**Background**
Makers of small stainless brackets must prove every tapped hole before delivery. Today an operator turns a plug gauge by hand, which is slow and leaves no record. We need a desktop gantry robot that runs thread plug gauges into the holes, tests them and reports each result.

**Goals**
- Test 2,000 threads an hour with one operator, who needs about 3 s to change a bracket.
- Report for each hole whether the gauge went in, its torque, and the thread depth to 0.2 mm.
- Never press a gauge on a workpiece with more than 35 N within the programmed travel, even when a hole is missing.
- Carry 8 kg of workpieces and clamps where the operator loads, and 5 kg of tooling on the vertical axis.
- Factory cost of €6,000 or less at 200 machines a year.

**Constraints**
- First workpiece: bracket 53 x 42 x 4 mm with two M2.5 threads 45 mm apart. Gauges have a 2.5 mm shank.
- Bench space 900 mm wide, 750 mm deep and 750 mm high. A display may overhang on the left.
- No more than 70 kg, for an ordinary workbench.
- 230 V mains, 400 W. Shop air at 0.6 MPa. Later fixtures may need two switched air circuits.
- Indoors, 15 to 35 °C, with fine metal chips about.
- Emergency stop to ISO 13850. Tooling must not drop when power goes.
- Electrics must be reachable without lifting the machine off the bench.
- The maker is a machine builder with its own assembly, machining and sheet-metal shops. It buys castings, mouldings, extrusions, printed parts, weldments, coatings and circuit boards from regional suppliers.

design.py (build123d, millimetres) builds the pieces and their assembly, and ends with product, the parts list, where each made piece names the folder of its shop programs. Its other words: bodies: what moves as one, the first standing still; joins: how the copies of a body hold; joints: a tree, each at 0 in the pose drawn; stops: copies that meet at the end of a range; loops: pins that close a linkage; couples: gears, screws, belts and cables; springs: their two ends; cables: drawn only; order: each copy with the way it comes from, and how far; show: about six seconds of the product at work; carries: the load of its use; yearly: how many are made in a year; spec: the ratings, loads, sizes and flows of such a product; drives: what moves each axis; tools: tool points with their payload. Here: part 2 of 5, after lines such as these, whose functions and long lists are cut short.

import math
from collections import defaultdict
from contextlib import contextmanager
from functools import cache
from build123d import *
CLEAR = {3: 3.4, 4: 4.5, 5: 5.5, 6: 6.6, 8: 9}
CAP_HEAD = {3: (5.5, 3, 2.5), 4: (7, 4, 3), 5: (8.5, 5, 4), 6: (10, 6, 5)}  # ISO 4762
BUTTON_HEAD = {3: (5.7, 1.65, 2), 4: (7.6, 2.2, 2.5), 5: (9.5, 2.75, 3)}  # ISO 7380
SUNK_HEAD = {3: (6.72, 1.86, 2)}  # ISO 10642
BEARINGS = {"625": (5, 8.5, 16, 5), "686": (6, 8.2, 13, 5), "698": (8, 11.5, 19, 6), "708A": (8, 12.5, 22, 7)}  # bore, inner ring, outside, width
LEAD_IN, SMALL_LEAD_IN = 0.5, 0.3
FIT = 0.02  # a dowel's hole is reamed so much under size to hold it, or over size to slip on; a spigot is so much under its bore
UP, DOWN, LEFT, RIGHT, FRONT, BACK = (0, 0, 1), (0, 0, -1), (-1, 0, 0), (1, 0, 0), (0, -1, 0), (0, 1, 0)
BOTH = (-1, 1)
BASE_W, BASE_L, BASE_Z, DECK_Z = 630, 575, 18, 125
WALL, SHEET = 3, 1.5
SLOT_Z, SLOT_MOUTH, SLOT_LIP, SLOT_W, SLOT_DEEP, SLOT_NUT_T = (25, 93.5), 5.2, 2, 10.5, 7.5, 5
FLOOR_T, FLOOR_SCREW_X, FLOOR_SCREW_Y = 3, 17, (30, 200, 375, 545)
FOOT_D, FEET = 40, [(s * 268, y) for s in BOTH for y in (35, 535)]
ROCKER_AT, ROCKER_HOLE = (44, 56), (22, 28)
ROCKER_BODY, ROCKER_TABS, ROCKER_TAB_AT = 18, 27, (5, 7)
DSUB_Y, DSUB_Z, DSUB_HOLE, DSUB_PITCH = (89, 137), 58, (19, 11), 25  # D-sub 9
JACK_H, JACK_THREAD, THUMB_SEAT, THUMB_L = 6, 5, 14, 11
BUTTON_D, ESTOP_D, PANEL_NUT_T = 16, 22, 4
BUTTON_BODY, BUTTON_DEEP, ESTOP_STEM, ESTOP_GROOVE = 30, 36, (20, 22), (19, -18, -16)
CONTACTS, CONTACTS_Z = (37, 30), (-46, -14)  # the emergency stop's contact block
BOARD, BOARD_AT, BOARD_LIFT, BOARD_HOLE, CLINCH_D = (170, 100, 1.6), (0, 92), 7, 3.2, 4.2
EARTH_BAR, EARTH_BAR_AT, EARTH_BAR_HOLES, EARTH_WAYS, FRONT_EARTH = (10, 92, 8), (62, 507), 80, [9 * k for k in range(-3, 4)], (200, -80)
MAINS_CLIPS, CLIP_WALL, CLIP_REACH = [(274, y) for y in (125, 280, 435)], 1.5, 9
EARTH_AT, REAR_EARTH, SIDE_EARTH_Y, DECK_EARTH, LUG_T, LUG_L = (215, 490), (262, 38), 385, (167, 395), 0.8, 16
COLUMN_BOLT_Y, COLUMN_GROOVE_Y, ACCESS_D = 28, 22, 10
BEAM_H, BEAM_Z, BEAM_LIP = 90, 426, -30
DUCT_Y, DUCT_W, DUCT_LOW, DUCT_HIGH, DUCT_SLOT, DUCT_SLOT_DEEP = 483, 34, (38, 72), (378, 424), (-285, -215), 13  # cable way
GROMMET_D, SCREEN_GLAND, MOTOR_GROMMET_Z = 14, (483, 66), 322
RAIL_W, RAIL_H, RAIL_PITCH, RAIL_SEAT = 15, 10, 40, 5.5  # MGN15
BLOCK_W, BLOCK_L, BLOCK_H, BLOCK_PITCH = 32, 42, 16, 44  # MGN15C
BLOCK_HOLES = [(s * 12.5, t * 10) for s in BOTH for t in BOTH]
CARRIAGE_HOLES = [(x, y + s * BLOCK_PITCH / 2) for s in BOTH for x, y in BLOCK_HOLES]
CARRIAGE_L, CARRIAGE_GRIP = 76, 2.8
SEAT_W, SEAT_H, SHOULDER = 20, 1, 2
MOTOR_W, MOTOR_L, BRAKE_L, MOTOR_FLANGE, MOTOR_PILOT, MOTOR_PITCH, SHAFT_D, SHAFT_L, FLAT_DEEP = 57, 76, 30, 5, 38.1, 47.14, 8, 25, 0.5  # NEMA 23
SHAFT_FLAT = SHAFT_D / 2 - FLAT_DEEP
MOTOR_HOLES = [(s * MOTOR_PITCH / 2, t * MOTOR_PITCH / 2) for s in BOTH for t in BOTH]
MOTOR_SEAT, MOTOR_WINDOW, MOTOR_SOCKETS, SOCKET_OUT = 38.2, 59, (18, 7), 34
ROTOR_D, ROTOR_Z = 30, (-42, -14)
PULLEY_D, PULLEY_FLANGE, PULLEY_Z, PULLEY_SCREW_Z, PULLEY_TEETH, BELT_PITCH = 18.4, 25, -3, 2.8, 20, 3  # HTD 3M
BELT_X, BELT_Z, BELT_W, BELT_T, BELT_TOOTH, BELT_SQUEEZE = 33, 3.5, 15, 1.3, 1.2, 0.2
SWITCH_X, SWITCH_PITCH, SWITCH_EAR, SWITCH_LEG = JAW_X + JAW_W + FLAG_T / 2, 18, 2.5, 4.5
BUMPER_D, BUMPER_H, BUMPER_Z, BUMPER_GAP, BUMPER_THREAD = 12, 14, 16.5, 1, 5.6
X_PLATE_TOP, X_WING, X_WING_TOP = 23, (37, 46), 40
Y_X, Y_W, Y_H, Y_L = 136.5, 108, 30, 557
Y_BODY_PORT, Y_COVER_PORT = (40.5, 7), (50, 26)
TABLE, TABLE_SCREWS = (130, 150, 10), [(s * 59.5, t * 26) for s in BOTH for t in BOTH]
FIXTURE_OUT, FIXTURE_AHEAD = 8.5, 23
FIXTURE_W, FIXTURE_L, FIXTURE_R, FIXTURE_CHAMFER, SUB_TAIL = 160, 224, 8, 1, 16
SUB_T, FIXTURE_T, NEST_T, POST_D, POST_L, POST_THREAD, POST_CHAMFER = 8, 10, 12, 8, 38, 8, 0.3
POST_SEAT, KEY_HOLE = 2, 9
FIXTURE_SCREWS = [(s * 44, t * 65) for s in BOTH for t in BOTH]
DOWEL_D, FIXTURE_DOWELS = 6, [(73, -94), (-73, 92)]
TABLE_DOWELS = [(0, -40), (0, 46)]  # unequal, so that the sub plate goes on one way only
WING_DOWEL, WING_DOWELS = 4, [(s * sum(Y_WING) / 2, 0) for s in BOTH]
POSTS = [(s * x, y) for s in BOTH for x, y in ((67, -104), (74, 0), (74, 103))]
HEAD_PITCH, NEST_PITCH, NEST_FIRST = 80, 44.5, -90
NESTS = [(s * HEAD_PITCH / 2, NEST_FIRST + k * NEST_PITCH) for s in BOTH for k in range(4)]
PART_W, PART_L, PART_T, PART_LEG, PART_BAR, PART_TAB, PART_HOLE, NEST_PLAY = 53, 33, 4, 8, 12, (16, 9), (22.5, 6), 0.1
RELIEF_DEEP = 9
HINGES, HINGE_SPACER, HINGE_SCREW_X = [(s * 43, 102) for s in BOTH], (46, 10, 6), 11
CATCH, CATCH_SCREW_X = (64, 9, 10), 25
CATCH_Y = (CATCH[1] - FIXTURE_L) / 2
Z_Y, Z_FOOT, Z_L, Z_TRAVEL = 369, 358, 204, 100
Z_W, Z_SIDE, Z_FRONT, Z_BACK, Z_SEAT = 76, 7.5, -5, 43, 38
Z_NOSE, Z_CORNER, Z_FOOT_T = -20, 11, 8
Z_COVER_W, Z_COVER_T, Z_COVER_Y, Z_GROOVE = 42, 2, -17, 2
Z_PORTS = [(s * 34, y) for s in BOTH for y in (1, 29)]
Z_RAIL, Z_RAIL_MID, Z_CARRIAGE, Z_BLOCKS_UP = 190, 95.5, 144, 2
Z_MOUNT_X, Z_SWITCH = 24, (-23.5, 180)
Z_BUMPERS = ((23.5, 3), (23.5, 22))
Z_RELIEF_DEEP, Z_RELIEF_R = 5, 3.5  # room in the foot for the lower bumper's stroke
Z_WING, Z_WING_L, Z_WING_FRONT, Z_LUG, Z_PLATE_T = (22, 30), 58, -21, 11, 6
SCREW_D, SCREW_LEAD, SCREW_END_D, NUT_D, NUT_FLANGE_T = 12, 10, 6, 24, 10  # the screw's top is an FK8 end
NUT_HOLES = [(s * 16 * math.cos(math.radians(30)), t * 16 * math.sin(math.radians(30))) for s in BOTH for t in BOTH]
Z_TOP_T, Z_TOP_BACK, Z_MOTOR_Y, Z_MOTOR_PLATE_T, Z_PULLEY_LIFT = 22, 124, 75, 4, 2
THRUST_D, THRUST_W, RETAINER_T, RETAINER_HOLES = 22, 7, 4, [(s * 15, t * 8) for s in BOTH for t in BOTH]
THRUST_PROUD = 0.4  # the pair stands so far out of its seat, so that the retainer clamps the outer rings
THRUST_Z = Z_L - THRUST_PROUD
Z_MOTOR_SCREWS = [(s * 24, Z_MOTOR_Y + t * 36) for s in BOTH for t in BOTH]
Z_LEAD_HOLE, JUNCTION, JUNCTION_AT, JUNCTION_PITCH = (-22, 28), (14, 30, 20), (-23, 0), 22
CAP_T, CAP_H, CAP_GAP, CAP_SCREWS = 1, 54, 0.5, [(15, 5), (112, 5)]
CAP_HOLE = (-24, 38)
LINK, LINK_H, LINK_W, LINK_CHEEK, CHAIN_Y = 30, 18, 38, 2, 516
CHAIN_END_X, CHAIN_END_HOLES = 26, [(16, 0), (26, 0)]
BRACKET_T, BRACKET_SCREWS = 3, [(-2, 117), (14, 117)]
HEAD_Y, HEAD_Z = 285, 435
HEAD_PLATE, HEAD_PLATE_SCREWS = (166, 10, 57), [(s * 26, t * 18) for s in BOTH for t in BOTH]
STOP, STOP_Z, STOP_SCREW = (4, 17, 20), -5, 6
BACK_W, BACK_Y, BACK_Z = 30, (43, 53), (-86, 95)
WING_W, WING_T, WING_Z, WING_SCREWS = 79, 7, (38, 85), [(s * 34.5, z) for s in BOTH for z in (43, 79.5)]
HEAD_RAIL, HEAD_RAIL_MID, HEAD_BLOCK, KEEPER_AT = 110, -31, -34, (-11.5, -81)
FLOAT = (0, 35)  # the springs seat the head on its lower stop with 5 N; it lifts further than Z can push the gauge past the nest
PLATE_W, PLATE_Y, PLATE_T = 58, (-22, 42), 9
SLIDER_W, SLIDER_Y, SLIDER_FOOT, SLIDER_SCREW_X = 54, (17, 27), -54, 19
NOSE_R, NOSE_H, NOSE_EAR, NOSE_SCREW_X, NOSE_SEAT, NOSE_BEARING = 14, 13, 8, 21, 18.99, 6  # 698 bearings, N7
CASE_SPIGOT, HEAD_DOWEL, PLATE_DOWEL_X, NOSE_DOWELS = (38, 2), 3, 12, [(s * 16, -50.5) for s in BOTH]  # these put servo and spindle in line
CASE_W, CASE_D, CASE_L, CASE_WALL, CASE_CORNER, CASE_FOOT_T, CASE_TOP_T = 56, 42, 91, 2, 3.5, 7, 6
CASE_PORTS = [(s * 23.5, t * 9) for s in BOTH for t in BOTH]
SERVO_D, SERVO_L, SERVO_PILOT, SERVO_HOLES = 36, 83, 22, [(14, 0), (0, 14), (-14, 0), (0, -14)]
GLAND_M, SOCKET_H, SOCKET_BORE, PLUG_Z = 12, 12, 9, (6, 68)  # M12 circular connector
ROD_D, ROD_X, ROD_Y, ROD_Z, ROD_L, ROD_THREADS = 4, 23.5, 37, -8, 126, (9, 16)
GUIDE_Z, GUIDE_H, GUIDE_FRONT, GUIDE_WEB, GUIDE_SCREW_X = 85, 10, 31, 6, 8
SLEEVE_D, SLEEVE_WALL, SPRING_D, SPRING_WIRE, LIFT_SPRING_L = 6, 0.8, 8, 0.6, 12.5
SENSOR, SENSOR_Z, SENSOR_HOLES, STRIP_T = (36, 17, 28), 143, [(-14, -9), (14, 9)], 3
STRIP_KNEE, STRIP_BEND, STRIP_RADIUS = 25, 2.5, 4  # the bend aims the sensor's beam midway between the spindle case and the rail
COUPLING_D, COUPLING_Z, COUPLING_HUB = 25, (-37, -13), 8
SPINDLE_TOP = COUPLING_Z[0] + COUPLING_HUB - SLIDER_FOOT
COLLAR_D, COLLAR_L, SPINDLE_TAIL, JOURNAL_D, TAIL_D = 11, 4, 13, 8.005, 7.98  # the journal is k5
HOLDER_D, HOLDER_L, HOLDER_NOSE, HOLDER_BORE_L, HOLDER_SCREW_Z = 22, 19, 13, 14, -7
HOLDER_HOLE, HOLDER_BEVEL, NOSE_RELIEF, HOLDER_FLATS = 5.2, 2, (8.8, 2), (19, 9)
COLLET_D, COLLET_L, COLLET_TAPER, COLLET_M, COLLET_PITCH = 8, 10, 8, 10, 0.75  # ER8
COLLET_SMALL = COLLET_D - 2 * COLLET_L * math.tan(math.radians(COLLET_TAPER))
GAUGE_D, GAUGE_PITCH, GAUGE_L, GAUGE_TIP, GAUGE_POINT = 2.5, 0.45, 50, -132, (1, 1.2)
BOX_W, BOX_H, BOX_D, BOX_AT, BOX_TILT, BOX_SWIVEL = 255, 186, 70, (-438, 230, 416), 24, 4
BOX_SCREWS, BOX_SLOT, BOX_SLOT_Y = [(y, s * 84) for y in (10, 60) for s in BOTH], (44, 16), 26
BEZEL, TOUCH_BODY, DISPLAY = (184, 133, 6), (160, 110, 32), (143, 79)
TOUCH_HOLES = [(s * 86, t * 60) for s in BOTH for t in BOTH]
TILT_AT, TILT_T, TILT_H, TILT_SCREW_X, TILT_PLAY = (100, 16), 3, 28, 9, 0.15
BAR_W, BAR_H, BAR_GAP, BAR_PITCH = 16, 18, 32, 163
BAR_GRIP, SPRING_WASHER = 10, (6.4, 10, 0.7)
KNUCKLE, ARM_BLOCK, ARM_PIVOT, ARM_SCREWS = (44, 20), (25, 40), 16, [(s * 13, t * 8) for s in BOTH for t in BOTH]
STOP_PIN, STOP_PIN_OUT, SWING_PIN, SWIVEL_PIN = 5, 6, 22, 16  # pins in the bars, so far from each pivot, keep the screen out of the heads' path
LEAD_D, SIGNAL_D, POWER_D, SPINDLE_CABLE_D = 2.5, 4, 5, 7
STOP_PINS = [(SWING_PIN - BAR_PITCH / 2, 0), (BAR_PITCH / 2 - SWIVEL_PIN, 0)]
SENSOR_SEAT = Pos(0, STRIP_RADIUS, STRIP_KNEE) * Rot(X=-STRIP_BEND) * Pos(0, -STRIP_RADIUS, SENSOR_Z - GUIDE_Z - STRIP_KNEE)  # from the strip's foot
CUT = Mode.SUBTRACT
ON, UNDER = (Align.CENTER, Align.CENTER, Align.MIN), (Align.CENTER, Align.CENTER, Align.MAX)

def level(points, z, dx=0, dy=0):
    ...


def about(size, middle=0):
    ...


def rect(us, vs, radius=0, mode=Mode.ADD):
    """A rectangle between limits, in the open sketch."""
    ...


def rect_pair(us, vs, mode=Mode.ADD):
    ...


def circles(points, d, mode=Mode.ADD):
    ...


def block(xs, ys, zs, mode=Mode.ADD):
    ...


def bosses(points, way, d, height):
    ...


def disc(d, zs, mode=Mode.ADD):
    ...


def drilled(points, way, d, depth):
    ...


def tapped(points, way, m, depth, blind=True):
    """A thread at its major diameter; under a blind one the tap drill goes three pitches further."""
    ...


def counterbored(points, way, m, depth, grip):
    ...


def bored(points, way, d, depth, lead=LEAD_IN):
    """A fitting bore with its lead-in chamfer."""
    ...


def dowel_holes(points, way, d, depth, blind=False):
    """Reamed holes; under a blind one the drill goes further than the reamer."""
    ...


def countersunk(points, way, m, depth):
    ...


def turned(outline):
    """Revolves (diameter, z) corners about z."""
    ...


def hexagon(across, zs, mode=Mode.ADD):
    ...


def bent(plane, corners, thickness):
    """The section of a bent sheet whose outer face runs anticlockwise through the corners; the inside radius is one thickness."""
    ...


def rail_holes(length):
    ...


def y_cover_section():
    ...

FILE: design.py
def make_y_cover():
    with BuildPart() as part:
        extrude(y_cover_section(), Y_L, dir=BACK)
        for y, way in ((0, FRONT), (Y_L, BACK)):
            tapped([(s * Y_COVER_PORT[0], y, Y_COVER_PORT[1]) for s in BOTH], way, 3, 8)
    return part.part


def make_y_end_plate():
    with BuildPart() as part:
        with BuildSketch(Plane.XZ):
            rect(about(Y_W), (0, Y_H), 1.5)
            for (x, z), m in ((Y_BODY_PORT, 4), (Y_COVER_PORT, 3)):
                circles([(-x, z), (x, z)], CLEAR[m], CUT)
        extrude(amount=SHEET, dir=BACK)
    return part.part


# ======== Tables and fixtures
def make_table_plate():  # drilled for the left and the right fixture
    with BuildPart() as part:
        with BuildSketch():
            RectangleRounded(*TABLE[:2], 3)
        extrude(amount=TABLE[2])
        counterbored(level(TABLE_SCREWS, TABLE[2], 0, FIXTURE_AHEAD), UP, 4, TABLE[2], 4)
        for s in BOTH:
            tapped(level(FIXTURE_SCREWS, TABLE[2], s * FIXTURE_OUT), UP, 5, TABLE[2], blind=False)
            dowel_holes(level(TABLE_DOWELS, TABLE[2], s * FIXTURE_OUT), UP, DOWEL_D - FIT, TABLE[2])
        dowel_holes(level(WING_DOWELS, TABLE[2], 0, FIXTURE_AHEAD), UP, WING_DOWEL + FIT, TABLE[2])
    return part.part


def make_sub_plate():
    with BuildPart() as part:
        with BuildSketch():
            rect(about(FIXTURE_W), (-FIXTURE_L / 2, FIXTURE_L / 2 + SUB_TAIL), FIXTURE_R)
        extrude(amount=SUB_T)
        chamfer(part.edges().group_by(Axis.Z)[-1], FIXTURE_CHAMFER)
        drilled(level(FIXTURE_SCREWS, SUB_T), UP, CLEAR[5], SUB_T)
        bored(level(TABLE_DOWELS, SUB_T), UP, DOWEL_D + 0.03, SUB_T)
        bored(level(FIXTURE_DOWELS, SUB_T), UP, DOWEL_D - 0.03, SUB_T)
    return part.part


def make_fixture_base():
    with BuildPart() as part:
        with BuildSketch():
            RectangleRounded(FIXTURE_W, FIXTURE_L, FIXTURE_R)
        extrude(amount=FIXTURE_T)
        chamfer(part.edges().group_by(Axis.Z)[-1], FIXTURE_CHAMFER)
        counterbored(level(FIXTURE_SCREWS, FIXTURE_T), UP, 5, FIXTURE_T, 4)
        counterbored(level(POSTS, 0), DOWN, 3, FIXTURE_T, 6)
        dowel_holes(level(POSTS, FIXTURE_T), UP, POST_D, POST_SEAT)
        bored(level(FIXTURE_DOWELS, 0), DOWN, DOWEL_D + 0.03, FIXTURE_T)
    return part.part


def bracket_outline(play):
    """The U-shaped workpiece, or its pocket."""
    with BuildSketch() as outline:
        rect(about(PART_W + 2 * play), (-play, PART_L + play))
        rect(about(PART_W - 2 * PART_LEG - 2 * play), (PART_BAR + play, PART_L + play), mode=CUT)
        rect(about(PART_TAB[0] + 2 * play), (-PART_TAB[1] - play, 0))
        fillet(outline.vertices(), 1.8)
    return outline.sketch


def make_nest_plate():
    pocket = bracket_outline(NEST_PLAY)
    with BuildPart() as part:
        with BuildSketch():
            RectangleRounded(FIXTURE_W, FIXTURE_L, FIXTURE_R)
        extrude(amount=NEST_T)
        chamfer(part.edges().group_by(Axis.Z)[-1], FIXTURE_CHAMFER)
        top = Plane.XY.offset(NEST_T)
        with BuildSketch(top), Locations(*NESTS):
            add(pocket)
        extrude(amount=-PART_T, mode=CUT)
        with BuildSketch(top):  # finger reliefs, and the notch for the catch
            for x, y in NESTS:
                rect(about(PART_TAB[0] + 2, x), (y + PART_BAR - 4, y + PART_L + 5), 3)
            rect(about(CATCH[0] + 1), about(2 * CATCH[1] + 1, -FIXTURE_L / 2), 3)
        extrude(amount=-RELIEF_DEEP, mode=CUT)
        tapped([(x + s * HINGE_SCREW_X, y, NEST_T) for x, y in HINGES for s in BOTH], UP, 3, NEST_T, blind=False)
        drilled([(s * CATCH_SCREW_X, CATCH_Y, NEST_T) for s in BOTH], UP, CLEAR[3], NEST_T)
        counterbored(level(POSTS, NEST_T), UP, 3, NEST_T, 6)
        dowel_holes(level(POSTS, 0), DOWN, POST_D, POST_SEAT)
        drilled(level(FIXTURE_SCREWS, 0), DOWN, KEY_HOLE, NEST_T - RELIEF_DEEP)  # the fixture's screws pass through the finger reliefs
        drilled([(s * FIXTURE_DOWELS[0][0], FIXTURE_DOWELS[0][1], NEST_T) for s in BOTH], UP, 6.5, NEST_T)
        drilled([(x + s * PART_HOLE[0], y + PART_HOLE[1], NEST_T) for x, y in NESTS for s in BOTH], UP, CLEAR[3], NEST_T)  # room for the gauge
    return part.part


def make_hinge_spacer():
    with BuildPart() as part:
        with BuildSketch():
            SlotOverall(*HINGE_SPACER[:2])
        extrude(amount=HINGE_SPACER[2])
        chamfer(part.edges().group_by(Axis.Z)[-1], FIXTURE_CHAMFER)
        drilled([(s * HINGE_SCREW_X, 0, 0) for s in BOTH], DOWN, CLEAR[3], HINGE_SPACER[2])
    return part.part


def make_post():
    """Each end stands in a bored seat, which locates the nest plate over the base."""
    length = POST_L + 2 * POST_SEAT
    with BuildPart() as part:
        Cylinder((POST_D - FIT) / 2, length, align=ON)
        chamfer(part.edges().filter_by(GeomType.CIRCLE), POST_CHAMFER)
        tapped([(0, 0, length)], UP, 3, POST_THREAD)
        tapped([(0, 0, 0)], DOWN, 3, POST_THREAD)
    return part.part


# ======== Z unit
def z_body_section(allowance=0):
    with BuildSketch() as section:
        rect(about(Z_W), (Z_FRONT, Z_BACK), 1.5)
        rect(about(Z_W - 2 * Z_SIDE), (Z_FRONT, Z_SEAT + SEAT_H), mode=CUT)
        rect(about(SEAT_W), (Z_SEAT - allowance, Z_BACK))
        for y in (9, 22):
            rect_pair((Z_W / 2 - 1, Z_W / 2), about(2, y), CUT)
    return section.sketch


def z_mount_screws():
    return [(s * Z_MOUNT_X, Z_SEAT + SEAT_H, BEAM_Z - Z_FOOT + t * sum(X_WING) / 2) for s in BOTH for t in BOTH]


def make_z_body():
    with BuildPart() as part:
        extrude(z_body_section(), Z_L)
        tapped([(0, Z_SEAT, Z_RAIL_MID + z) for z in rail_holes(Z_RAIL)], FRONT, 3, Z_BACK - Z_SEAT, blind=False)
        tapped([(Z_SWITCH[0], Z_SEAT, Z_SWITCH[1] + s * SWITCH_PITCH / 2) for s in BOTH], FRONT, 3, Z_BACK - Z_SEAT, blind=False)
        drilled(z_mount_screws(), FRONT, CLEAR[5], Z_BACK - Z_SEAT)
        tapped(level(Z_PORTS, Z_L), UP, 3, 9)
        tapped(level(Z_PORTS, 0), DOWN, 3, 9)
    return part.part


def make_z_cover():
    with BuildPart() as part:
        Box(Z_COVER_W, Z_COVER_T, Z_L + 2 * Z_GROOVE - 0.5, align=ON)
    return part.part


def z_outline(back, grow=0):
    """The plan of the Z unit's ends, anticlockwise from the left rear corner."""
    half, nose, corner = Z_W / 2 + grow, Z_NOSE - grow, Z_CORNER + grow * (1 - math.tan(math.radians(22.5)))
    return [(-half, back), (-half, nose + corner), (corner - half, nose), (half - corner, nose), (half, nose + corner), (half, back)]


def cover_groove(z):
    with BuildSketch(Plane.XY.offset(z)) as groove, Locations((0, Z_COVER_Y)):
        SlotCenterToCenter(Z_COVER_W - 0.6, Z_COVER_T + 0.2)
    extrude(groove.sketch, Z_GROOVE, both=True, mode=CUT)


def make_z_foot():
    back = Z_SEAT - BLOCK_H
    with BuildPart() as part:
        with BuildSketch():
            Polygon(*z_outline(Z_BACK), align=None)
        extrude(amount=-Z_FOOT_T)
        with BuildSketch():  # the carriage's plate and its lower block dip into this relief
            rect(about(Z_W - 2 * Z_SIDE), (back - Z_PLATE_T - Z_RELIEF_R, back + Z_RELIEF_R), Z_RELIEF_R)
            rect(about(BLOCK_W + 2 * Z_RELIEF_R), (back - Z_PLATE_T, Z_SEAT - 2), Z_RELIEF_R)
        extrude(amount=-Z_RELIEF_DEEP, mode=CUT)
        cover_groove(0)
        bored([(0, 0, 0)], UP, 12.99, 5)  # 686 bearing, N7
        drilled([(0, 0, 0)], UP, ACCESS_D, Z_FOOT_T)
        drilled(level(Z_PORTS, 0), UP, CLEAR[3], Z_FOOT_T)
        tapped([(*Z_BUMPERS[0], 0)], UP, 4, Z_FOOT_T, blind=False)
    return part.part


def make_z_top():
    with BuildPart() as part:
        with BuildSketch():
            Polygon(*z_outline(Z_TOP_BACK), align=None)
            rect(about(MOTOR_WINDOW), about(MOTOR_WINDOW + 3, Z_MOTOR_Y), 6.5, CUT)
        extrude(amount=Z_TOP_T)
        cover_groove(0)
        bored([(0, 0, 0)], DOWN, THRUST_D, 2 * THRUST_W - THRUST_PROUD)  # 708A pair, H7
        drilled([(0, 0, 0)], DOWN, 18, Z_TOP_T)
        tapped(level(RETAINER_HOLES, 0), DOWN, 3, 8)
        tapped(level([Z_BUMPERS[1], *BRACKET_SCREWS], 0), DOWN, 4, 9)
        counterbored(level(Z_PORTS, Z_TOP_T), UP, 3, Z_TOP_T, 18)
        tapped(level(Z_MOTOR_SCREWS, Z_TOP_T), UP, 4, 9)
        tapped([(JUNCTION_AT[0], JUNCTION_AT[1] + s * JUNCTION_PITCH / 2, Z_TOP_T) for s in BOTH], UP, 3, 8)
        drilled([(*Z_LEAD_HOLE, Z_TOP_T)], UP, 9, Z_TOP_T)
        for s in BOTH:
            tapped([(s * Z_W / 2, y, z) for y, z in CAP_SCREWS], (s, 0, 0), 3, 6)
    return part.part


def make_bearing_retainer():
    with BuildPart() as part:
        with BuildSketch():
            RectangleRounded(40, 30, 4)
            Circle(9, mode=CUT)
            circles(RETAINER_HOLES, CLEAR[3], CUT)
        extrude(amount=-RETAINER_T)
    return part.part


def make_z_motor_plate():  # its slots tension the belt
    with BuildPart() as part:
        with BuildSketch():
            RectangleRounded(68, 88, 4)
            Circle(MOTOR_SEAT / 2 + 0.1, mode=CUT)  # NEMA 23 pilot
            with Locations(*level(Z_MOTOR_SCREWS, 0, 0, -Z_MOTOR_Y)):
                SlotCenterToCenter(3, CLEAR[4], rotation=90, mode=CUT)
        extrude(amount=Z_MOTOR_PLATE_T)
        tapped(level(MOTOR_HOLES, 0), DOWN, 4, Z_MOTOR_PLATE_T, blind=False)
    return part.part


def make_z_carriage():
    back = Z_SEAT - BLOCK_H
    face, top = back - Z_PLATE_T, Z_WING_L / 2
    with BuildPart() as part:
        block(about(2 * Z_WING[1]), (face, back), about(BLOCK_PITCH + BLOCK_L, Z_BLOCKS_UP))
        with BuildSketch(Plane.XZ.offset(-face)):  # two wings and the lug for the ball nut
            Rectangle(2 * Z_WING[1], Z_WING_L)
            rect(about(2 * Z_WING[0]), (-Z_WING_L, top - Z_LUG), 6.5, CUT)
        extrude(amount=face - Z_WING_FRONT)
        block(about(2 * Z_WING[0]), (Z_WING_FRONT, Z_COVER_Y + Z_COVER_T), about(Z_WING_L), CUT)
        counterbored([(x, face, z + Z_BLOCKS_UP) for x, z in CARRIAGE_HOLES], FRONT, 3, Z_PLATE_T, CARRIAGE_GRIP)
        bored([(0, 0, top)], UP, NUT_D + 0.1, Z_LUG)
        tapped(level(NUT_HOLES, top), UP, 4, Z_LUG + 1, blind=False)
        tapped([(x, Z_WING_FRONT, z) for x, z in HEAD_PLATE_SCREWS], FRONT, 4, 10)
        bored([(Z_SWITCH[0], back, Z_SWITCH[1] - Z_CARRIAGE)], BACK, 2.98, Z_PLATE_T, 0.3)  # the home flag is a pressed pin
    return part.part


def make_z_cap():
    half, back, relief = Z_W / 2 + CAP_T, Z_TOP_BACK + CAP_GAP + CAP_T, 2 * CAP_T + 0.5
    plan = z_outline(back, CAP_T)
    front = plan[1][1] + CAP_T * math.sin(math.radians(45))
    with BuildPart() as part:
        extrude(bent(Plane.XZ.offset(-front), [(half, 0), (half, CAP_H), (-half, CAP_H), (-half, 0)], CAP_T), back - relief - front, dir=BACK)
        extrude(bent(Plane.YZ.offset(relief - half), [(back, 0), (back, CAP_H), (Z_NOSE - CAP_T, CAP_H)], CAP_T), 2 * (half - relief), dir=RIGHT)
        with BuildSketch():
            Polygon(*plan, align=None)
        extrude(amount=CAP_H, mode=Mode.INTERSECT)
        block(about(Z_W - 0.6), (back - CAP_T, back), (0, CAP_H - relief - 1))  # the flanges widen past the bend reliefs and close the corners
        drilled([(CAP_HOLE[0], back, CAP_HOLE[1])], BACK, GROMMET_D, CAP_T)
        for s in BOTH:
            block((s * Z_W / 2, s * half), (front, back - CAP_T - 0.3), (0, CAP_H - relief - 1))
            drilled([(s * half, y, z) for y, z in CAP_SCREWS], (s, 0, 0), CLEAR[3], CAP_T)
    return part.part


def make_z_cap_nose():
    with BuildPart() as part:
        extrude(bent(Plane.XY, z_outline(Z_TOP_BACK, CAP_T)[1:-1], CAP_T), CAP_H - CAP_T, dir=UP)
    return part.part


def make_chain_bracket():
    with BuildPart() as part:
        with BuildSketch():
            rect((-10, 22), (BRACKET_SCREWS[0][1] - 7, CHAIN_Y - Z_Y + LINK_W / 2), 3)
            circles(BRACKET_SCREWS, CLEAR[4], CUT)
        extrude(amount=-BRACKET_T)
        tapped([(CHAIN_END_X - x, CHAIN_Y - Z_Y + y, 0) for x, y in CHAIN_END_HOLES], UP, 3, BRACKET_T, blind=False)
    return part.part


# ======== Heads
def make_head_plate():
    width, thick, height = HEAD_PLATE
    drop = HEAD_Z - Z_FOOT - Z_CARRIAGE
    with BuildPart() as part:
        with BuildSketch(Plane.XZ) as outline:
            Rectangle(width, height)
            chamfer(outline.vertices(), 3)
        extrude(amount=thick)
        counterbored([(x, -thick, z) for x, z in HEAD_PLATE_SCREWS], FRONT, 4, thick, 4)
        tapped([(s * HEAD_PITCH / 2 + x, -thick, z + drop) for s in BOTH for x, z in WING_SCREWS], FRONT, 5, thick, blind=False)
        tapped([(width / 2, -thick / 2, STOP_Z + s * STOP_SCREW) for s in BOTH], RIGHT, 3, 8)
    return part.part


def make_pitch_stop():
    """Its jack screw sets the right head to the pitch of the fixture's rows."""
    with BuildPart() as part:
        with BuildSketch(Plane.YZ):
            rect((-STOP[1] - 1, 0), about(STOP[2]), 2)
            circles([(-HEAD_PLATE[1] / 2, s * STOP_SCREW) for s in BOTH], CLEAR[3], CUT)
        extrude(amount=STOP[0])
        tapped([(STOP[0], -HEAD_PLATE[1] - WING_T / 2, 0)], RIGHT, 4, STOP[0], blind=False)
    return part.part


def make_head_back():
    thick = BACK_Y[1] - BACK_Y[0]
    with BuildPart() as part:
        with BuildSketch(Plane.XZ) as outline:
            rect(about(BACK_W), BACK_Z)
            rect(about(WING_W), WING_Z)
            fillet(outline.vertices(), 3.5)
        extrude(amount=thick)
        for s in BOTH:
            block((s * BACK_W / 2, s * WING_W), (-thick, -WING_T), BACK_Z, CUT)
        drilled([(x, -WING_T, z) for x, z in WING_SCREWS], FRONT, 5.8, WING_T)
        spots = [(0, HEAD_RAIL_MID + z) for z in rail_holes(HEAD_RAIL)] + [KEEPER_AT]
        tapped([(x, -thick, z) for x, z in spots], FRONT, 3, thick, blind=False)
        countersunk([(s * GUIDE_SCREW_X, 0, GUIDE_Z + GUIDE_H / 2) for s in BOTH], BACK, 3, thick)
    return part.part


def make_rod_guide():
    """The sensor strip is clamped in its rear recess; the sensor's beam passes through the front one."""
    rear = BACK_Y[0] - ROD_Y - STRIP_T
    with BuildPart() as part:
        with BuildSketch():
            rect(about(PLATE_W), (GUIDE_FRONT - ROD_Y, BACK_Y[0] - ROD_Y), 2)
            for ys in ((-20, rear - GUIDE_WEB), (rear, 20)):
                rect(about(BACK_W + 7), ys, 3.5, CUT)
            circles([(s * ROD_X, 0) for s in BOTH], CLEAR[4], CUT)
        extrude(amount=GUIDE_H)
        tapped([(s * GUIDE_SCREW_X, rear, GUIDE_H / 2) for s in BOTH], BACK, 3, GUIDE_WEB, blind=False)
    return part.part


def make_sensor_strip():
    with BuildPart() as part:
        block(about(BACK_W), (-STRIP_T, 0), (0, STRIP_KNEE))
        revolve(part.faces().sort_by(Axis.Z)[-1], Axis((0, STRIP_RADIUS, STRIP_KNEE), LEFT), STRIP_BEND)
        with BuildSketch(Plane(SENSOR_SEAT * Rot(X=90))) as outline:
            rect(about(BACK_W), (GUIDE_Z + STRIP_KNEE - SENSOR_Z, 0))
            Rectangle(SENSOR[0], SENSOR[2])
            fillet(outline.vertices().sort_by(Axis.Y)[2:], 1.5)
        extrude(amount=STRIP_T)
        drilled([(s * GUIDE_SCREW_X, 0, GUIDE_H / 2) for s in BOTH], BACK, CLEAR[3], STRIP_T)
        tapped([(SENSOR_SEAT * Pos(x, 0, z)).position for x, z in SENSOR_HOLES], Plane(SENSOR_SEAT).y_dir, 3, STRIP_T, blind=False)
    return part.part


def make_slider():
    thick = SLIDER_Y[1] - SLIDER_Y[0]
    with BuildPart() as part:
        with BuildSketch(Plane.XZ):
            rect(about(SLIDER_W), (SLIDER_FOOT, -PLATE_T))
        extrude(amount=thick)
        counterbored([(x, -thick, HEAD_BLOCK + z) for x, z in BLOCK_HOLES], FRONT, 3, thick, CARRIAGE_GRIP + 4)
        tapped([(s * NOSE_SCREW_X, -thick, SLIDER_FOOT + NOSE_H / 2) for s in BOTH], FRONT, 4, thick, blind=False)
        tapped([(s * SLIDER_SCREW_X, -thick / 2, -PLATE_T) for s in BOTH], UP, 4, 10)
        dowel_holes([(x, -thick, z) for x, z in NOSE_DOWELS], FRONT, HEAD_DOWEL - FIT, thick)
        dowel_holes([(s * PLATE_DOWEL_X, -thick / 2, -PLATE_T) for s in BOTH], UP, HEAD_DOWEL - FIT, 6, blind=True)
    return part.part


def make_spindle_plate():
    with BuildPart() as part:
        with BuildSketch() as outline:
            rect(about(PLATE_W), PLATE_Y)
            chamfer(outline.vertices().group_by(Axis.Y)[0], CASE_CORNER)
            rect(about(RAIL_W + 8), (BACK_Y[0] - RAIL_H - 0.5, 60), 3.5, CUT)  # the sensor's beam lands between the case and this notch for the rail
        extrude(amount=-PLATE_T)
        counterbored([(s * SLIDER_SCREW_X, sum(SLIDER_Y) / 2, 0) for s in BOTH], UP, 4, PLATE_T, 4)
        drilled(level(CASE_PORTS, 0), UP, CLEAR[3], PLATE_T)
        bored([(0, 0, 0)], UP, CASE_SPIGOT[0], PLATE_T)
        dowel_holes([(s * PLATE_DOWEL_X, sum(SLIDER_Y) / 2, 0) for s in BOTH], UP, HEAD_DOWEL + FIT, PLATE_T)
        tapped([(s * ROD_X, ROD_Y, 0) for s in BOTH], UP, 4, PLATE_T, blind=False)
    return part.part

def make_bearing_block():
    ear = SLIDER_Y[0] - NOSE_EAR
    with BuildPart() as part:
        with BuildSketch() as outline:
            Circle(NOSE_R)
            rect(about(2 * NOSE_R), (0, ear))
            rect(about(SLIDER_W - 2), (ear, SLIDER_Y[0]))
            fillet([v for v in outline.vertices() if abs(v.Y - ear) + abs(abs(v.X) - NOSE_R) < 0.01], 3.2)
        extrude(amount=NOSE_H)
        bored([(0, 0, 0)], DOWN, NOSE_SEAT, 2 * NOSE_BEARING)
        drilled([(0, 0, 0)], DOWN, 16, NOSE_H)
        drilled([(s * NOSE_SCREW_X, ear, NOSE_H / 2) for s in BOTH], FRONT, CLEAR[4], NOSE_EAR)
        dowel_holes([(x, SLIDER_Y[0], z - SLIDER_FOOT) for x, z in NOSE_DOWELS], BACK, HEAD_DOWEL + FIT, NOSE_EAR + 2)
    return part.part


def case_outline():
    with BuildSketch() as outline:
        Rectangle(CASE_W, CASE_D)
        chamfer(outline.vertices(), CASE_CORNER)
    return outline.sketch


def case_section():
    outline = case_outline()
    with BuildSketch() as section:
        add(outline)
        offset(outline, -CASE_WALL, kind=Kind.INTERSECTION, mode=CUT)
        circles(CASE_PORTS, 6.5)
    return section.sketch


def make_spindle_case():
    with BuildPart() as part:
        extrude(case_section(), CASE_L)
        tapped(level(CASE_PORTS, CASE_L), UP, 3, 10)
        tapped(level(CASE_PORTS, 0), DOWN, 3, 10)
    return part.part


def make_case_foot():
    with BuildPart() as part:
        extrude(case_outline(), CASE_FOOT_T)
        disc(CASE_SPIGOT[0] - FIT, (-CASE_SPIGOT[1], 0))
        chamfer(part.edges().sort_by(Axis.Z)[0], LEAD_IN)
        bored([(0, 0, CASE_FOOT_T)], UP, SERVO_PILOT + FIT, 2.5, SMALL_LEAD_IN)  # the gearhead's pilot
        disc(14, (-CASE_SPIGOT[1], CASE_FOOT_T), CUT)
        counterbored(level(SERVO_HOLES, -CASE_SPIGOT[1]), DOWN, 3, CASE_FOOT_T + CASE_SPIGOT[1], 3.8)
        drilled(level(CASE_PORTS, 0), DOWN, CLEAR[3], CASE_FOOT_T)
    return part.part


def make_case_top():
    with BuildPart() as part:
        extrude(case_outline(), CASE_TOP_T)
        tapped([(0, 0, CASE_TOP_T)], UP, GLAND_M, CASE_TOP_T, blind=False)  # M12 x 1.5
        countersunk(level(CASE_PORTS, CASE_TOP_T), UP, 3, CASE_TOP_T)
    return part.part


def make_spindle_shaft():
    end = -COLLAR_L - SPINDLE_TAIL
    with BuildPart() as part:
        turned([(0, end), (TAIL_D, end), (TAIL_D, -COLLAR_L), (COLLAR_D, -COLLAR_L), (COLLAR_D, 0), (JOURNAL_D, 0), (JOURNAL_D, SPINDLE_TOP), (0, SPINDLE_TOP)])
        ends = part.edges().filter_by(GeomType.CIRCLE).sort_by(Axis.Z)
        chamfer([ends[0], ends[-1]], LEAD_IN)
        block((SHAFT_FLAT, SHAFT_D), about(SHAFT_D), about(6, HOLDER_SCREW_Z - COLLAR_L), CUT)  # flat for the set screw
    return part.part


def make_gauge_holder():
    nose, relief = -HOLDER_L - HOLDER_NOSE, -HOLDER_L - NOSE_RELIEF[1]
    with BuildPart() as part:
        turned([(0, 0), (HOLDER_D - 2 * LEAD_IN, 0), (HOLDER_D, -LEAD_IN), (HOLDER_D, HOLDER_BEVEL - HOLDER_L), (HOLDER_D - 2 * HOLDER_BEVEL, -HOLDER_L),
                (NOSE_RELIEF[0], -HOLDER_L), (NOSE_RELIEF[0], relief), (COLLET_M, relief), (COLLET_M, nose + LEAD_IN), (COLLET_M - 2 * LEAD_IN, nose),
                (COLLET_D, nose), (COLLET_SMALL, nose + COLLET_L), (0, nose + COLLET_L)])  # ER8 seat
        drilled([(0, 0, 0)], UP, HOLDER_HOLE, -nose)
        bored([(0, 0, 0)], UP, SHAFT_D, HOLDER_BORE_L)
        tapped([(HOLDER_D / 2, 0, HOLDER_SCREW_Z)], RIGHT, 4, HOLDER_D / 2, blind=False)
        for s in BOTH:  # a spanner holds the spindle here against the collet nut
            block(about(HOLDER_D), (s * HOLDER_FLATS[0] / 2, s * HOLDER_D), (-HOLDER_L, HOLDER_FLATS[1] - HOLDER_L), CUT)
    return part.part


def make_spring_rod():
    with BuildPart() as part:
        Cylinder(ROD_D / 2, ROD_L, align=ON)
        chamfer(part.edges().filter_by(GeomType.CIRCLE), LEAD_IN)
    return part.part


def tube(d, wall, length):
    with BuildPart() as part:
        Cylinder(d / 2, length, align=ON)
        Hole(d / 2 - wall)
    return part.part


def make_long_sleeve():  # ends the float upward
    return tube(SLEEVE_D, SLEEVE_WALL, GUIDE_Z - FLOAT[1])


def make_short_sleeve():
    return tube(SLEEVE_D, SLEEVE_WALL, LIFT_SPRING_L + FLOAT[0])


def make_press_spring():
    return tube(SPRING_D, SPRING_WIRE, GUIDE_Z)


def make_lift_spring():
    return tube(SPRING_D, SPRING_WIRE, LIFT_SPRING_L)


# ======== Screen
def make_screen_box():
    half_w, half_h, relief = BOX_W / 2, BOX_H / 2, 2 * SHEET + 0.5
    with BuildPart() as part:
        extrude(bent(Plane.XY.offset(relief - half_h), [(-half_w, BOX_D), (-half_w, 0), (half_w, 0), (half_w, BOX_D)], SHEET), BOX_H - 2 * relief, dir=UP)
        extrude(bent(Plane.YZ.offset(relief - half_w), [(BOX_D, half_h), (0, half_h), (0, -half_h), (BOX_D, -half_h)], SHEET), BOX_W - 2 * relief, dir=RIGHT)
        for s in BOTH:  # the flanges widen past the bend reliefs and close the corners
            block((s * (half_w - SHEET), s * half_w), (relief + 1, BOX_D), about(BOX_H - 2 * SHEET - 0.6))
            block(about(BOX_W - 2 * SHEET - 0.6), (relief + 1, BOX_D), (s * (half_h - SHEET), s * half_h))
            drilled([(s * half_w, y, z) for y, z in BOX_SCREWS], (s, 0, 0), CLEAR[3], SHEET)
        with BuildSketch(Plane.XZ):
            RectangleRounded(TOUCH_BODY[0] + 1, TOUCH_BODY[1] + 1, 1)
            circles(TOUCH_HOLES, CLEAR[3])
        extrude(amount=-SHEET, mode=CUT)
        with BuildSketch(Plane.XY.offset(-half_h)):
            rect(about(BOX_SLOT[0]), about(BOX_SLOT[1], BOX_SLOT_Y), 3)
        extrude(amount=SHEET, mode=CUT)
    return part.part


def make_screen_back():
    half_w, depth = BOX_W / 2 - SHEET, BOX_D - 5
    with BuildPart() as part:
        extrude(bent(Plane.XY, [(half_w, -depth), (half_w, 0), (-half_w, 0), (-half_w, -depth)], SHEET), BOX_H / 2 - SHEET - 0.5, both=True)
        drilled([(s * TILT_SCREW_X, 0, TILT_AT[1]) for s in BOTH], BACK, CLEAR[5], SHEET)
        for s in BOTH:
            drilled([(s * half_w, y - BOX_D, z) for y, z in BOX_SCREWS], (s, 0, 0), CLINCH_D, SHEET)  # for self-clinching nuts
    return part.part


def make_tilt_bracket():
    half, pivot = KNUCKLE[0] / 2 + TILT_PLAY + TILT_T, TILT_AT[0] - BOX_D
    with BuildPart() as part:
        extrude(bent(Plane.XY, [(-half, pivot + 12), (-half, 0), (half, 0), (half, pivot + 12)], TILT_T), TILT_H / 2, both=True)
        fillet(part.edges().filter_by(Axis.X).group_by(Axis.Y)[-1], 10)
        drilled([(half, pivot, 0)], RIGHT, CLEAR[6], 2 * half)
        drilled([(s * TILT_SCREW_X, 0, 0) for s in BOTH], FRONT, CLEAR[5], TILT_T)
    return part.part


def make_arm_bar():
    with BuildPart() as part:
        Box(BAR_PITCH + BAR_W + 2, BAR_W, BAR_H)
        counterbored([(s * BAR_PITCH / 2, 0, BAR_H / 2) for s in BOTH], UP, 6, BAR_H, BAR_GRIP)
        dowel_holes(level(STOP_PINS, BAR_H / 2), UP, STOP_PIN - FIT, BAR_H)
    return part.part


def make_arm_block():
    with BuildPart() as part:
        block((-ARM_BLOCK[0], 0), about(ARM_BLOCK[1]), about(BAR_GAP))
        for s in BOTH:
            tapped([(-ARM_PIVOT, 0, s * BAR_GAP / 2)], (0, 0, s), 6, 13)
        counterbored([(-ARM_BLOCK[0], y, z) for y, z in ARM_SCREWS], LEFT, 5, ARM_BLOCK[0], 15)
    return part.part


def make_knuckle():
    with BuildPart() as part:
        Box(*KNUCKLE, BAR_GAP)
        for s in BOTH:
            tapped([(0, 0, s * BAR_GAP / 2)], (0, 0, s), 6, 13)
            tapped([(s * KNUCKLE[0] / 2, 0, 0)], (s, 0, 0), 6, 11)
    return part.part


# ======== Bought parts, outsides only
def shank(m, length):
    return [(0, -length), (0.77 * m, -length), (m, 0.12 * m - length)]


def make_cap_screw(m, length):
    d, height, key = CAP_HEAD[m]
    with BuildPart() as part:
        turned([*shank(m, length), (m, 0), (d, 0), (d, 0.9 * height), (0.9 * d, height), (0, height)])
        hexagon(key, (0.45 * height, height), CUT)
    return part.part


def make_button_screw(m, length):
    d, height, key = BUTTON_HEAD[m]
    with BuildPart() as part:
        turned([*shank(m, length), (m, 0), (d, 0), (d, height), (0, height)])
        fillet(part.edges().sort_by(Axis.Z)[-1], 0.85 * height)
        hexagon(key, (0.4 * height, height), CUT)
    return part.part


def make_sunk_screw(m, length):
    d, height, key = SUNK_HEAD[m]
    with BuildPart() as part:
        turned([*shank(m, length), (m, -height), (d, 0), (0, 0)])
        hexagon(key, (-0.7 * height, 0), CUT)
    return part.part


def make_set_screw(m, length):
    with BuildPart() as part:
        turned([*shank(m, length), (m, 0), (0, 0)])
        hexagon(m / 2, (-0.4 * length, 0), CUT)
    return part.part


def make_nut(m, across, height):
    with BuildPart() as part:
        hexagon(across, (0, height))
        Hole(m / 2)
    return part.part


def make_dowel(d, length):
    with BuildPart() as part:
        Cylinder(d / 2, length, align=ON)
        chamfer(part.edges().filter_by(GeomType.CIRCLE), d / 10)
    return part.part


def make_ring(bore, d, width):
    return tube(d, (d - bore) / 2, width)


def make_inner_ring(size):
    bore, ring, _, width = BEARINGS[size]
    return make_ring(bore, ring, width)


def make_outer_ring(size):
    _, ring, d, width = BEARINGS[size]
    return make_ring(ring + 0.6, d, width)


def make_slot_nut():
    with BuildPart() as part:
        Box(SLOT_NUT_T, 16, SLOT_W - 0.5)
        drilled([(SLOT_NUT_T / 2, 0, 0)], RIGHT, 5, SLOT_NUT_T)
    return part.part


def make_clinch_nut():
    with BuildPart() as part:
        turned([(3, -0.9), (CLINCH_D, -0.9), (CLINCH_D, 0), (6.3, 0), (6.3, 1.5), (3, 1.5)])
    return part.part


def make_foot():
    height = BASE_Z - FLOOR_T
    with BuildPart() as part:
        turned([(0, -height), (FOOT_D - 6, -height), (FOOT_D, 0), (8, 0), (8, 12), (0, 12)])
    return part.part


def make_bumper():
    with BuildPart() as part:
        turned([(0, -4.5), (4, -4.5), (4, 0), (BUMPER_D, 0), (BUMPER_D, BUMPER_H - 1), (BUMPER_D - 2, BUMPER_H), (0, BUMPER_H)])
    return part.part


def make_grommet():
    with BuildPart() as part:
        turned([(11, -6), (GROMMET_D, -6), (GROMMET_D, 0), (18, 0), (17, 2.5), (11, 2.5)])
    return part.part


def make_duct_grommet(length):
    with BuildPart() as part:
        for size, radius, height in ((DUCT_W, 4.5, -length), (DUCT_W + 5, 7, 2)):
            with BuildSketch():
                RectangleRounded(size, size, radius)
                RectangleRounded(DUCT_W - 3, DUCT_W - 3, 3, mode=CUT)
            extrude(amount=height)
    return part.part


def make_earth_lug():
    with BuildPart() as part:
        disc(8, (0, LUG_T))
        block(about(4), (0, LUG_L), (0, LUG_T))
        bosses([(0, LUG_L, 2.6)], FRONT, 5, 8)
        disc(4.3, (0, LUG_T), CUT)
    return part.part


def make_earth_bar():
    width, _, height = EARTH_BAR
    with BuildPart() as part:
        Box(*EARTH_BAR, align=ON)
        bosses([(0, y, height) for y in EARTH_WAYS], UP, 6, 4)  # terminal screws
        drilled([(width / 2, y, height / 2) for y in EARTH_WAYS], RIGHT, 3.5, width)
        drilled([(0, y, height) for y in about(EARTH_BAR_HOLES)], UP, CLEAR[4], height)
    return part.part


def make_cable_clip():
    middle = POWER_D / 2 + CLIP_WALL
    with BuildPart() as part:
        with BuildSketch(Plane.XZ):
            circles([(0, middle)], 2 * middle)
            rect((0, CLIP_REACH + 4), (0, 2 * CLIP_WALL))
            circles([(0, middle)], POWER_D, CUT)
        extrude(amount=4.5, both=True)
        drilled([(CLIP_REACH, 0, 0)], DOWN, CLEAR[3], 2 * CLIP_WALL)
    return part.part


def make_screen_gland():
    with BuildPart() as part:
        turned([(0, -6), (GLAND_M, -6), (GLAND_M, 16), (8, 19), (0, 19)])
        hexagon(14, (0, 3))
        hexagon(14, (7, 15))
        Hole(POWER_D / 2)
    return part.part


def make_rail(length):
    holes = [(0, y, RAIL_H) for y in rail_holes(length)]
    with BuildPart() as part:
        with BuildSketch(Plane.XZ):
            rect(about(RAIL_W), (0, RAIL_H))
            rect_pair((RAIL_W / 2 - 1.2, RAIL_W), (5.5, 8), CUT)
        extrude(amount=length / 2, both=True)
        drilled(holes, UP, 3.5, RAIL_H)
        drilled(holes, UP, 6, RAIL_H - RAIL_SEAT)
    return part.part


def make_guide_block():
    with BuildPart() as part:
        with BuildSketch(Plane.XZ):
            rect(about(BLOCK_W), (4, BLOCK_H))
            rect(about(RAIL_W + 0.06), (0, RAIL_H + 0.03), mode=CUT)
            rect_pair((RAIL_W / 2 - 1.1, RAIL_W), (5.53, 7.97))
        extrude(amount=BLOCK_L / 2, both=True)
        drilled(level(BLOCK_HOLES, BLOCK_H), UP, 3, 4)
    return part.part


def make_motor(length):
    with BuildPart() as part:
        with BuildSketch():
            RectangleRounded(MOTOR_W, MOTOR_W, 5)
            circles(MOTOR_HOLES, CLEAR[4], CUT)
        extrude(amount=-length)
        with BuildSketch(Plane.XY.offset(-MOTOR_FLANGE)), GridLocations(MOTOR_W, MOTOR_W, 2, 2):
            RectangleRounded(21, 21, 5)
        extrude(amount=-length, mode=CUT)
        disc(MOTOR_PILOT, (0, 1.6))
        disc(SHAFT_D + 0.1, (-56, 2), CUT)
        disc(ROTOR_D + 0.4, (ROTOR_Z[0] - 0.1, ROTOR_Z[1] + 0.1), CUT)
        for z in MOTOR_SOCKETS:  # keyed sockets of the windings and the encoder
            block(about(16), (-SOCKET_OUT, -MOTOR_W / 2), about(8, z - length))
    return part.part


def make_motor_shaft():
    with BuildPart() as part:
        disc(SHAFT_D, (-55.9, SHAFT_L))
        disc(ROTOR_D, ROTOR_Z)
        chamfer(part.edges().sort_by(Axis.Z)[-1], LEAD_IN)
        block((SHAFT_FLAT, SHAFT_D), about(SHAFT_D), (2.5, SHAFT_L), CUT)
    return part.part


def make_pulley(bore, flange):
    low, high = about(BELT_W + 1, BELT_Z - PULLEY_Z + BELT_W / 2)
    with BuildPart() as part:
        with BuildSketch(Plane.XY.offset(low)):
            Circle(PULLEY_D / 2)
            with PolarLocations(PULLEY_D / 2 - 0.3, PULLEY_TEETH, 9):
                Circle(0.95, mode=CUT)
        extrude(amount=high - low)
        disc(18, (0, low))
        if flange:
            disc(flange, (low - 0.5, low))
            disc(flange, (high, high + 0.5))
        Hole(bore / 2 + 0.01)
        drilled([(9, 0, PULLEY_SCREW_Z)], RIGHT, 3, 9)
        drilled([(0, 9, PULLEY_SCREW_Z)], BACK, 3, 9)
    return part.part


def make_belt(span):  # the belt's back without its teeth
    with BuildPart() as part:
        with BuildSketch(), Locations((0, span / 2)):
            SlotCenterToCenter(span, PULLEY_D + 2 * BELT_T, rotation=90)
            SlotCenterToCenter(span, PULLEY_D, rotation=90, mode=CUT)
        extrude(amount=BELT_W)
    return part.part


def make_home_switch():
    with BuildPart() as part:
        Box(13, SWITCH_PITCH + 7, SWITCH_EAR, align=ON)
        Box(13, 7, 13, align=ON)
        block(about(5), about(7), (4, 13), CUT)
        drilled([(0, s * SWITCH_PITCH / 2, 0) for s in BOTH], DOWN, CLEAR[3], SWITCH_EAR)
    return part.part


def make_ball_screw():  # the ball track is left plain
    """Above the locknut's thread it steps down to the pulley's journal, over which the nut passes."""
    step, top = Z_L + Z_TOP_T + Z_PULLEY_LIFT, Z_L + Z_TOP_T + SHAFT_L
    with BuildPart() as part:
        turned([(0, -5), (5, -5), (5.99, -4.5), (5.99, 1), (SCREW_D, 1), (SCREW_D, THRUST_Z), (SHAFT_D, THRUST_Z), (SHAFT_D, step - LEAD_IN), (SHAFT_D - 2 * LEAD_IN, step),
                (SCREW_END_D, step), (SCREW_END_D, top - LEAD_IN), (SCREW_END_D - 2 * LEAD_IN, top), (0, top)])
        block((SCREW_END_D / 2 - FLAT_DEEP, SHAFT_D), about(SHAFT_D), (step + 0.5, top), CUT)
    return part.part


def make_ball_nut():
    with BuildPart() as part:
        with BuildSketch():
            Circle(20)
            Rectangle(40, 29, mode=Mode.INTERSECT)
            circles(NUT_HOLES, CLEAR[4], CUT)
        extrude(amount=NUT_FLANGE_T)
        disc(NUT_D, (-30, 0))
        Hole(SCREW_D / 2 + 0.03)
    return part.part


def make_locknut():
    with BuildPart() as part:
        turned([(SHAFT_D, 0), (12, 0), (12, 2), (16, 2), (16, 9), (SHAFT_D, 9)])
        for s in BOTH:
            block((s * 6.5, s * 8), about(3), (2, 9), CUT)
    return part.part


def make_servo():
    with BuildPart() as part:
        turned([(0, -2), (SERVO_PILOT, -2), (SERVO_PILOT, 0), (SERVO_D, 0), (SERVO_D, 24), (SERVO_D - 2, 25), (SERVO_D, 26),
                (SERVO_D, SERVO_L - 12), (SERVO_D - 4, SERVO_L - 12), (SERVO_D - 4, SERVO_L), (0, SERVO_L)])  # gearhead, motor, encoder
        disc(SHAFT_D + 0.1, (-2, 20), CUT)
        drilled(level(SERVO_HOLES, 0), DOWN, 3, 6)
    return part.part


def make_servo_shaft():
    with BuildPart() as part:
        disc(SHAFT_D, (COUPLING_Z[1] - COUPLING_HUB - CASE_FOOT_T, 19.9))
        chamfer(part.edges().sort_by(Axis.Z)[0], LEAD_IN)
    return part.part


def make_coupling():
    length = COUPLING_Z[1] - COUPLING_Z[0]
    with BuildPart() as part:
        for heights in ((0, COUPLING_HUB), about(5, length / 2), (length - COUPLING_HUB, length)):
            disc(COUPLING_D, heights)
        disc(COUPLING_D - 7, (0, length))
        Hole(SHAFT_D / 2)
        for z in (4, length - 4):  # slit and screw of each clamp hub
            block(about(1), (0, COUPLING_D), about(8, z), CUT)
            drilled([(COUPLING_D / 2, 8, z)], RIGHT, 5, 7)
    return part.part


def make_collet():
    with BuildPart() as part:
        turned([(GAUGE_D, -3), (COLLET_D, -3), (COLLET_D, 0), (COLLET_SMALL, COLLET_L), (GAUGE_D, COLLET_L)])
        block(about(0.3), about(COLLET_D), (-3, COLLET_L - 3), CUT)
    return part.part


def make_collet_nut():
    with BuildPart() as part:
        turned([(5, -4.5), (12.5, -4.5), (14, -3.5), (14, 7), (13, 8), (COLLET_M, 8), (COLLET_M, -3), (5, -3)])
        hexagon(13, (-5, 9), Mode.INTERSECT)
    return part.part


def make_gauge():
    """Gauges this small end in a male centre, which finds the hole and slides the workpiece into line."""
    with BuildPart() as part:
        turned([(0, 0), (GAUGE_POINT[0], 0), (GAUGE_D - 0.05, GAUGE_POINT[1]), (GAUGE_D - 0.05, 14), (1.9, 15), (1.9, 30), (GAUGE_D, 32), (GAUGE_D, GAUGE_L), (0, GAUGE_L)])
    return part.part


def make_spindle_socket():
    with BuildPart() as part:
        disc(GLAND_M, (-CASE_TOP_T, SOCKET_H))
        hexagon(17, (0, 4))
        disc(SOCKET_BORE, (4, SOCKET_H), CUT)
        block(about(1.2), (SOCKET_BORE / 2 - 0.8, SOCKET_BORE / 2), (4, SOCKET_H))  # key
    return part.part


def make_spindle_plug():  # its coupling ring and boot are drawn as one
    ribs = [(d - z / 25, z + dz) for z in range(16, PLUG_Z[1], 4) for d, dz in ((13.5, 0), (13.5, 2.6), (11.5, 2.7), (11.5, 3.9))]
    with BuildPart() as part:
        turned([(0, SOCKET_H), (GLAND_M, SOCKET_H), (GLAND_M, PLUG_Z[0]), (17, PLUG_Z[0]), (17, 14), (13, 14), (13, 15.9), *ribs, (0, ribs[-1][1])])
        with Locations((0, 0, PLUG_Z[0])), PolarLocations(9, 10):  # grip of the ring
            Cylinder(1.2, 8, align=ON, mode=CUT)
        disc(SOCKET_BORE - 0.2, (5, SOCKET_H))
        block(about(1.5), (SOCKET_BORE / 2 - 1, SOCKET_BORE / 2), (5, SOCKET_H), CUT)  # keyway
        disc(SPINDLE_CABLE_D + 0.2, (16, PLUG_Z[1]), CUT)
    return part.part


def make_depth_sensor():
    with BuildPart() as part:
        Box(*SENSOR)
        fillet(part.edges().filter_by(Axis.Y), 3)
        drilled([(x, SENSOR[1] / 2, z) for x, z in SENSOR_HOLES], BACK, 3.2, SENSOR[1])
        block((10, 16), about(8), (SENSOR[2] / 2, SENSOR[2] / 2 + 1.2))  # lamp
        block(about(24), about(10), (-SENSOR[2] / 2, 0.5 - SENSOR[2] / 2), CUT)  # window
    return part.part


def chain_cheeks(pivot, reach, outer):
    """A pair of cheeks from a pivot toward x = reach: outer ones have eyes, inner ones pins."""
    near = LINK_W / 2 - LINK_CHEEK if outer else LINK_W / 2 - 2 * LINK_CHEEK
    thick = LINK_CHEEK if outer else LINK_CHEEK - 0.1
    for s in BOTH:
        bosses([(pivot, s * near, 0)], (0, s, 0), LINK_H, thick)
        block((pivot, reach), (s * near, s * (near + thick)), about(LINK_H))
        if outer:
            drilled([(pivot, s * LINK_W / 2, 0)], (0, s, 0), 6.2, LINK_CHEEK)
        else:
            bosses([(pivot, s * near, 0)], (0, s, 0), 6, 2 * LINK_CHEEK)


def make_chain_link():
    with BuildPart() as part:
        block(about(10, LINK / 2), about(LINK_W), about(LINK_H))
        block(about(10, LINK / 2), about(LINK_W - 4 * LINK_CHEEK), about(LINK_H - 2 * LINK_CHEEK), CUT)
        chain_cheeks(0, LINK - LINK_H / 2 - 0.5, True)
        chain_cheeks(LINK, LINK_H / 2 + 0.5, False)
    return part.part


def make_chain_end(outer):
    span = (LINK_H / 2 + 1, LINK + 2)
    with BuildPart() as part:
        block(span, about(LINK_W), about(LINK_H))
        block(span, about(LINK_W - 4 * LINK_CHEEK), (WALL - LINK_H / 2, LINK_H), CUT)
        chain_cheeks(0, LINK / 2, outer)
        countersunk(level(CHAIN_END_HOLES, WALL - LINK_H / 2), UP, 3, WALL)
    return part.part


def make_button():
    with BuildPart() as part:
        turned([(0, -BUTTON_BODY), (14.5, -BUTTON_BODY), (14.5, -14), (BUTTON_D, -14), (BUTTON_D, 0), (19.5, 0), (18, 1.8), (14.5, 1.8), (14.5, 1), (13.5, 1), (13.5, 2.2), (0, 2.2)])
        with Locations((0, 0, -BUTTON_BODY)), GridLocations(5, 5, 2, 2):  # tabs of contact and lamp
            Box(2.8, 0.5, BUTTON_DEEP - BUTTON_BODY, align=UNDER)
    return part.part


def make_emergency_stop():
    (d, length), (root, low, high) = ESTOP_STEM, ESTOP_GROOVE
    with BuildPart() as part:
        turned([(0, -length), (root - 0.5, -length), (d, 2 - length), (d, low), (root, low), (root, high), (d, high), (d, -12), (ESTOP_D, -12), (ESTOP_D, 0),
                (30, 0), (29, 8), (22, 9), (22, 12), (37, 13), (37, 22), (17, 23), (16, 22), (0, 22)])
        fillet(part.edges().filter_by(GeomType.CIRCLE).group_by(SortBy.RADIUS)[-1], 2.5)
    return part.part


def make_contact_block():  # two NC contacts on a carrier that latches in the stem's groove
    (d, length), (root, low, high) = ESTOP_STEM, ESTOP_GROOVE
    with BuildPart() as part:
        block(about(CONTACTS[0]), about(CONTACTS[1]), CONTACTS_Z)
        block(about(9), about(CONTACTS[1]), (CONTACTS_Z[0], -length - 4), CUT)
        disc(d + 0.1, (-length, 0), CUT)
        for s in BOTH:
            block((s * root / 2, s * (d / 2 + 1)), about(4), (low, high - 0.2))
    return part.part


def make_rocker_switch():
    with BuildPart() as part:
        with BuildSketch(Plane.YZ):
            RectangleRounded(ROCKER_HOLE[0] - 0.2, ROCKER_HOLE[1] - 0.2, 2)
        extrude(amount=-ROCKER_BODY)
        with BuildSketch(Plane.YZ), GridLocations(*(2 * v for v in ROCKER_TAB_AT), 2, 2):  # 6.3 mm tabs for insulated receptacles
            Rectangle(6.3, 0.8)
        extrude(amount=-ROCKER_TABS)
        block((0, 2), about(ROCKER_HOLE[0] + 3), about(ROCKER_HOLE[1] + 4))
        with BuildSketch(Plane.XZ):
            Polygon((2, -12), (8, -12), (3.5, 12), (2, 12), align=None)
            barb = ROCKER_HOLE[1] / 2 + 0.4
            Polygon((-10, 1 - barb), (-WALL, -barb), (-WALL, barb), (-10, barb - 1), align=None)
        extrude(amount=8.5, both=True)
    return part.part


def dsub_shell(grow):
    with BuildSketch(Plane.YZ) as shell:
        Trapezoid(17 + 2 * grow, 8 + 2 * grow, 80)
        fillet(shell.vertices(), 2)
    return shell.sketch


def make_dsub_socket():
    with BuildPart() as part:
        block((0, 1), about(31), about(12.5))
        extrude(dsub_shell(0), 7, both=True)
        drilled([(1, s * DSUB_PITCH / 2, 0) for s in BOTH], RIGHT, 3.2, 1)
    return part.part


def make_jack_post():
    with BuildPart() as part:
        hexagon(4.75, (0, JACK_H))
        disc(3, (-JACK_THREAD, 0))
        drilled([(0, 0, JACK_H)], UP, 3, JACK_THREAD)
    return part.part


def make_thumb_screw():
    with BuildPart() as part:
        turned([*shank(3, THUMB_L), (3, 0), (5.5, 0), (5.5, 20), (0, 20)])
    return part.part


def make_keypad_plug():
    with BuildPart() as part:
        with BuildSketch() as hood:
            Polygon((7, -16), (16, -16), (34, -8), (34, 8), (16, 16), (7, 16), align=None)
            fillet(hood.vertices(), 2)
        extrude(amount=7.5, both=True)
        extrude(Pos(1, 0, 0) * dsub_shell(0.8), 6)
        extrude(dsub_shell(-0.02), 7, mode=CUT)
        bosses([(34, 0, 0)], RIGHT, 10, 11)
        counterbored([(34, s * DSUB_PITCH / 2, 0) for s in BOTH], RIGHT, 3, 34, THUMB_SEAT)
    return part.part
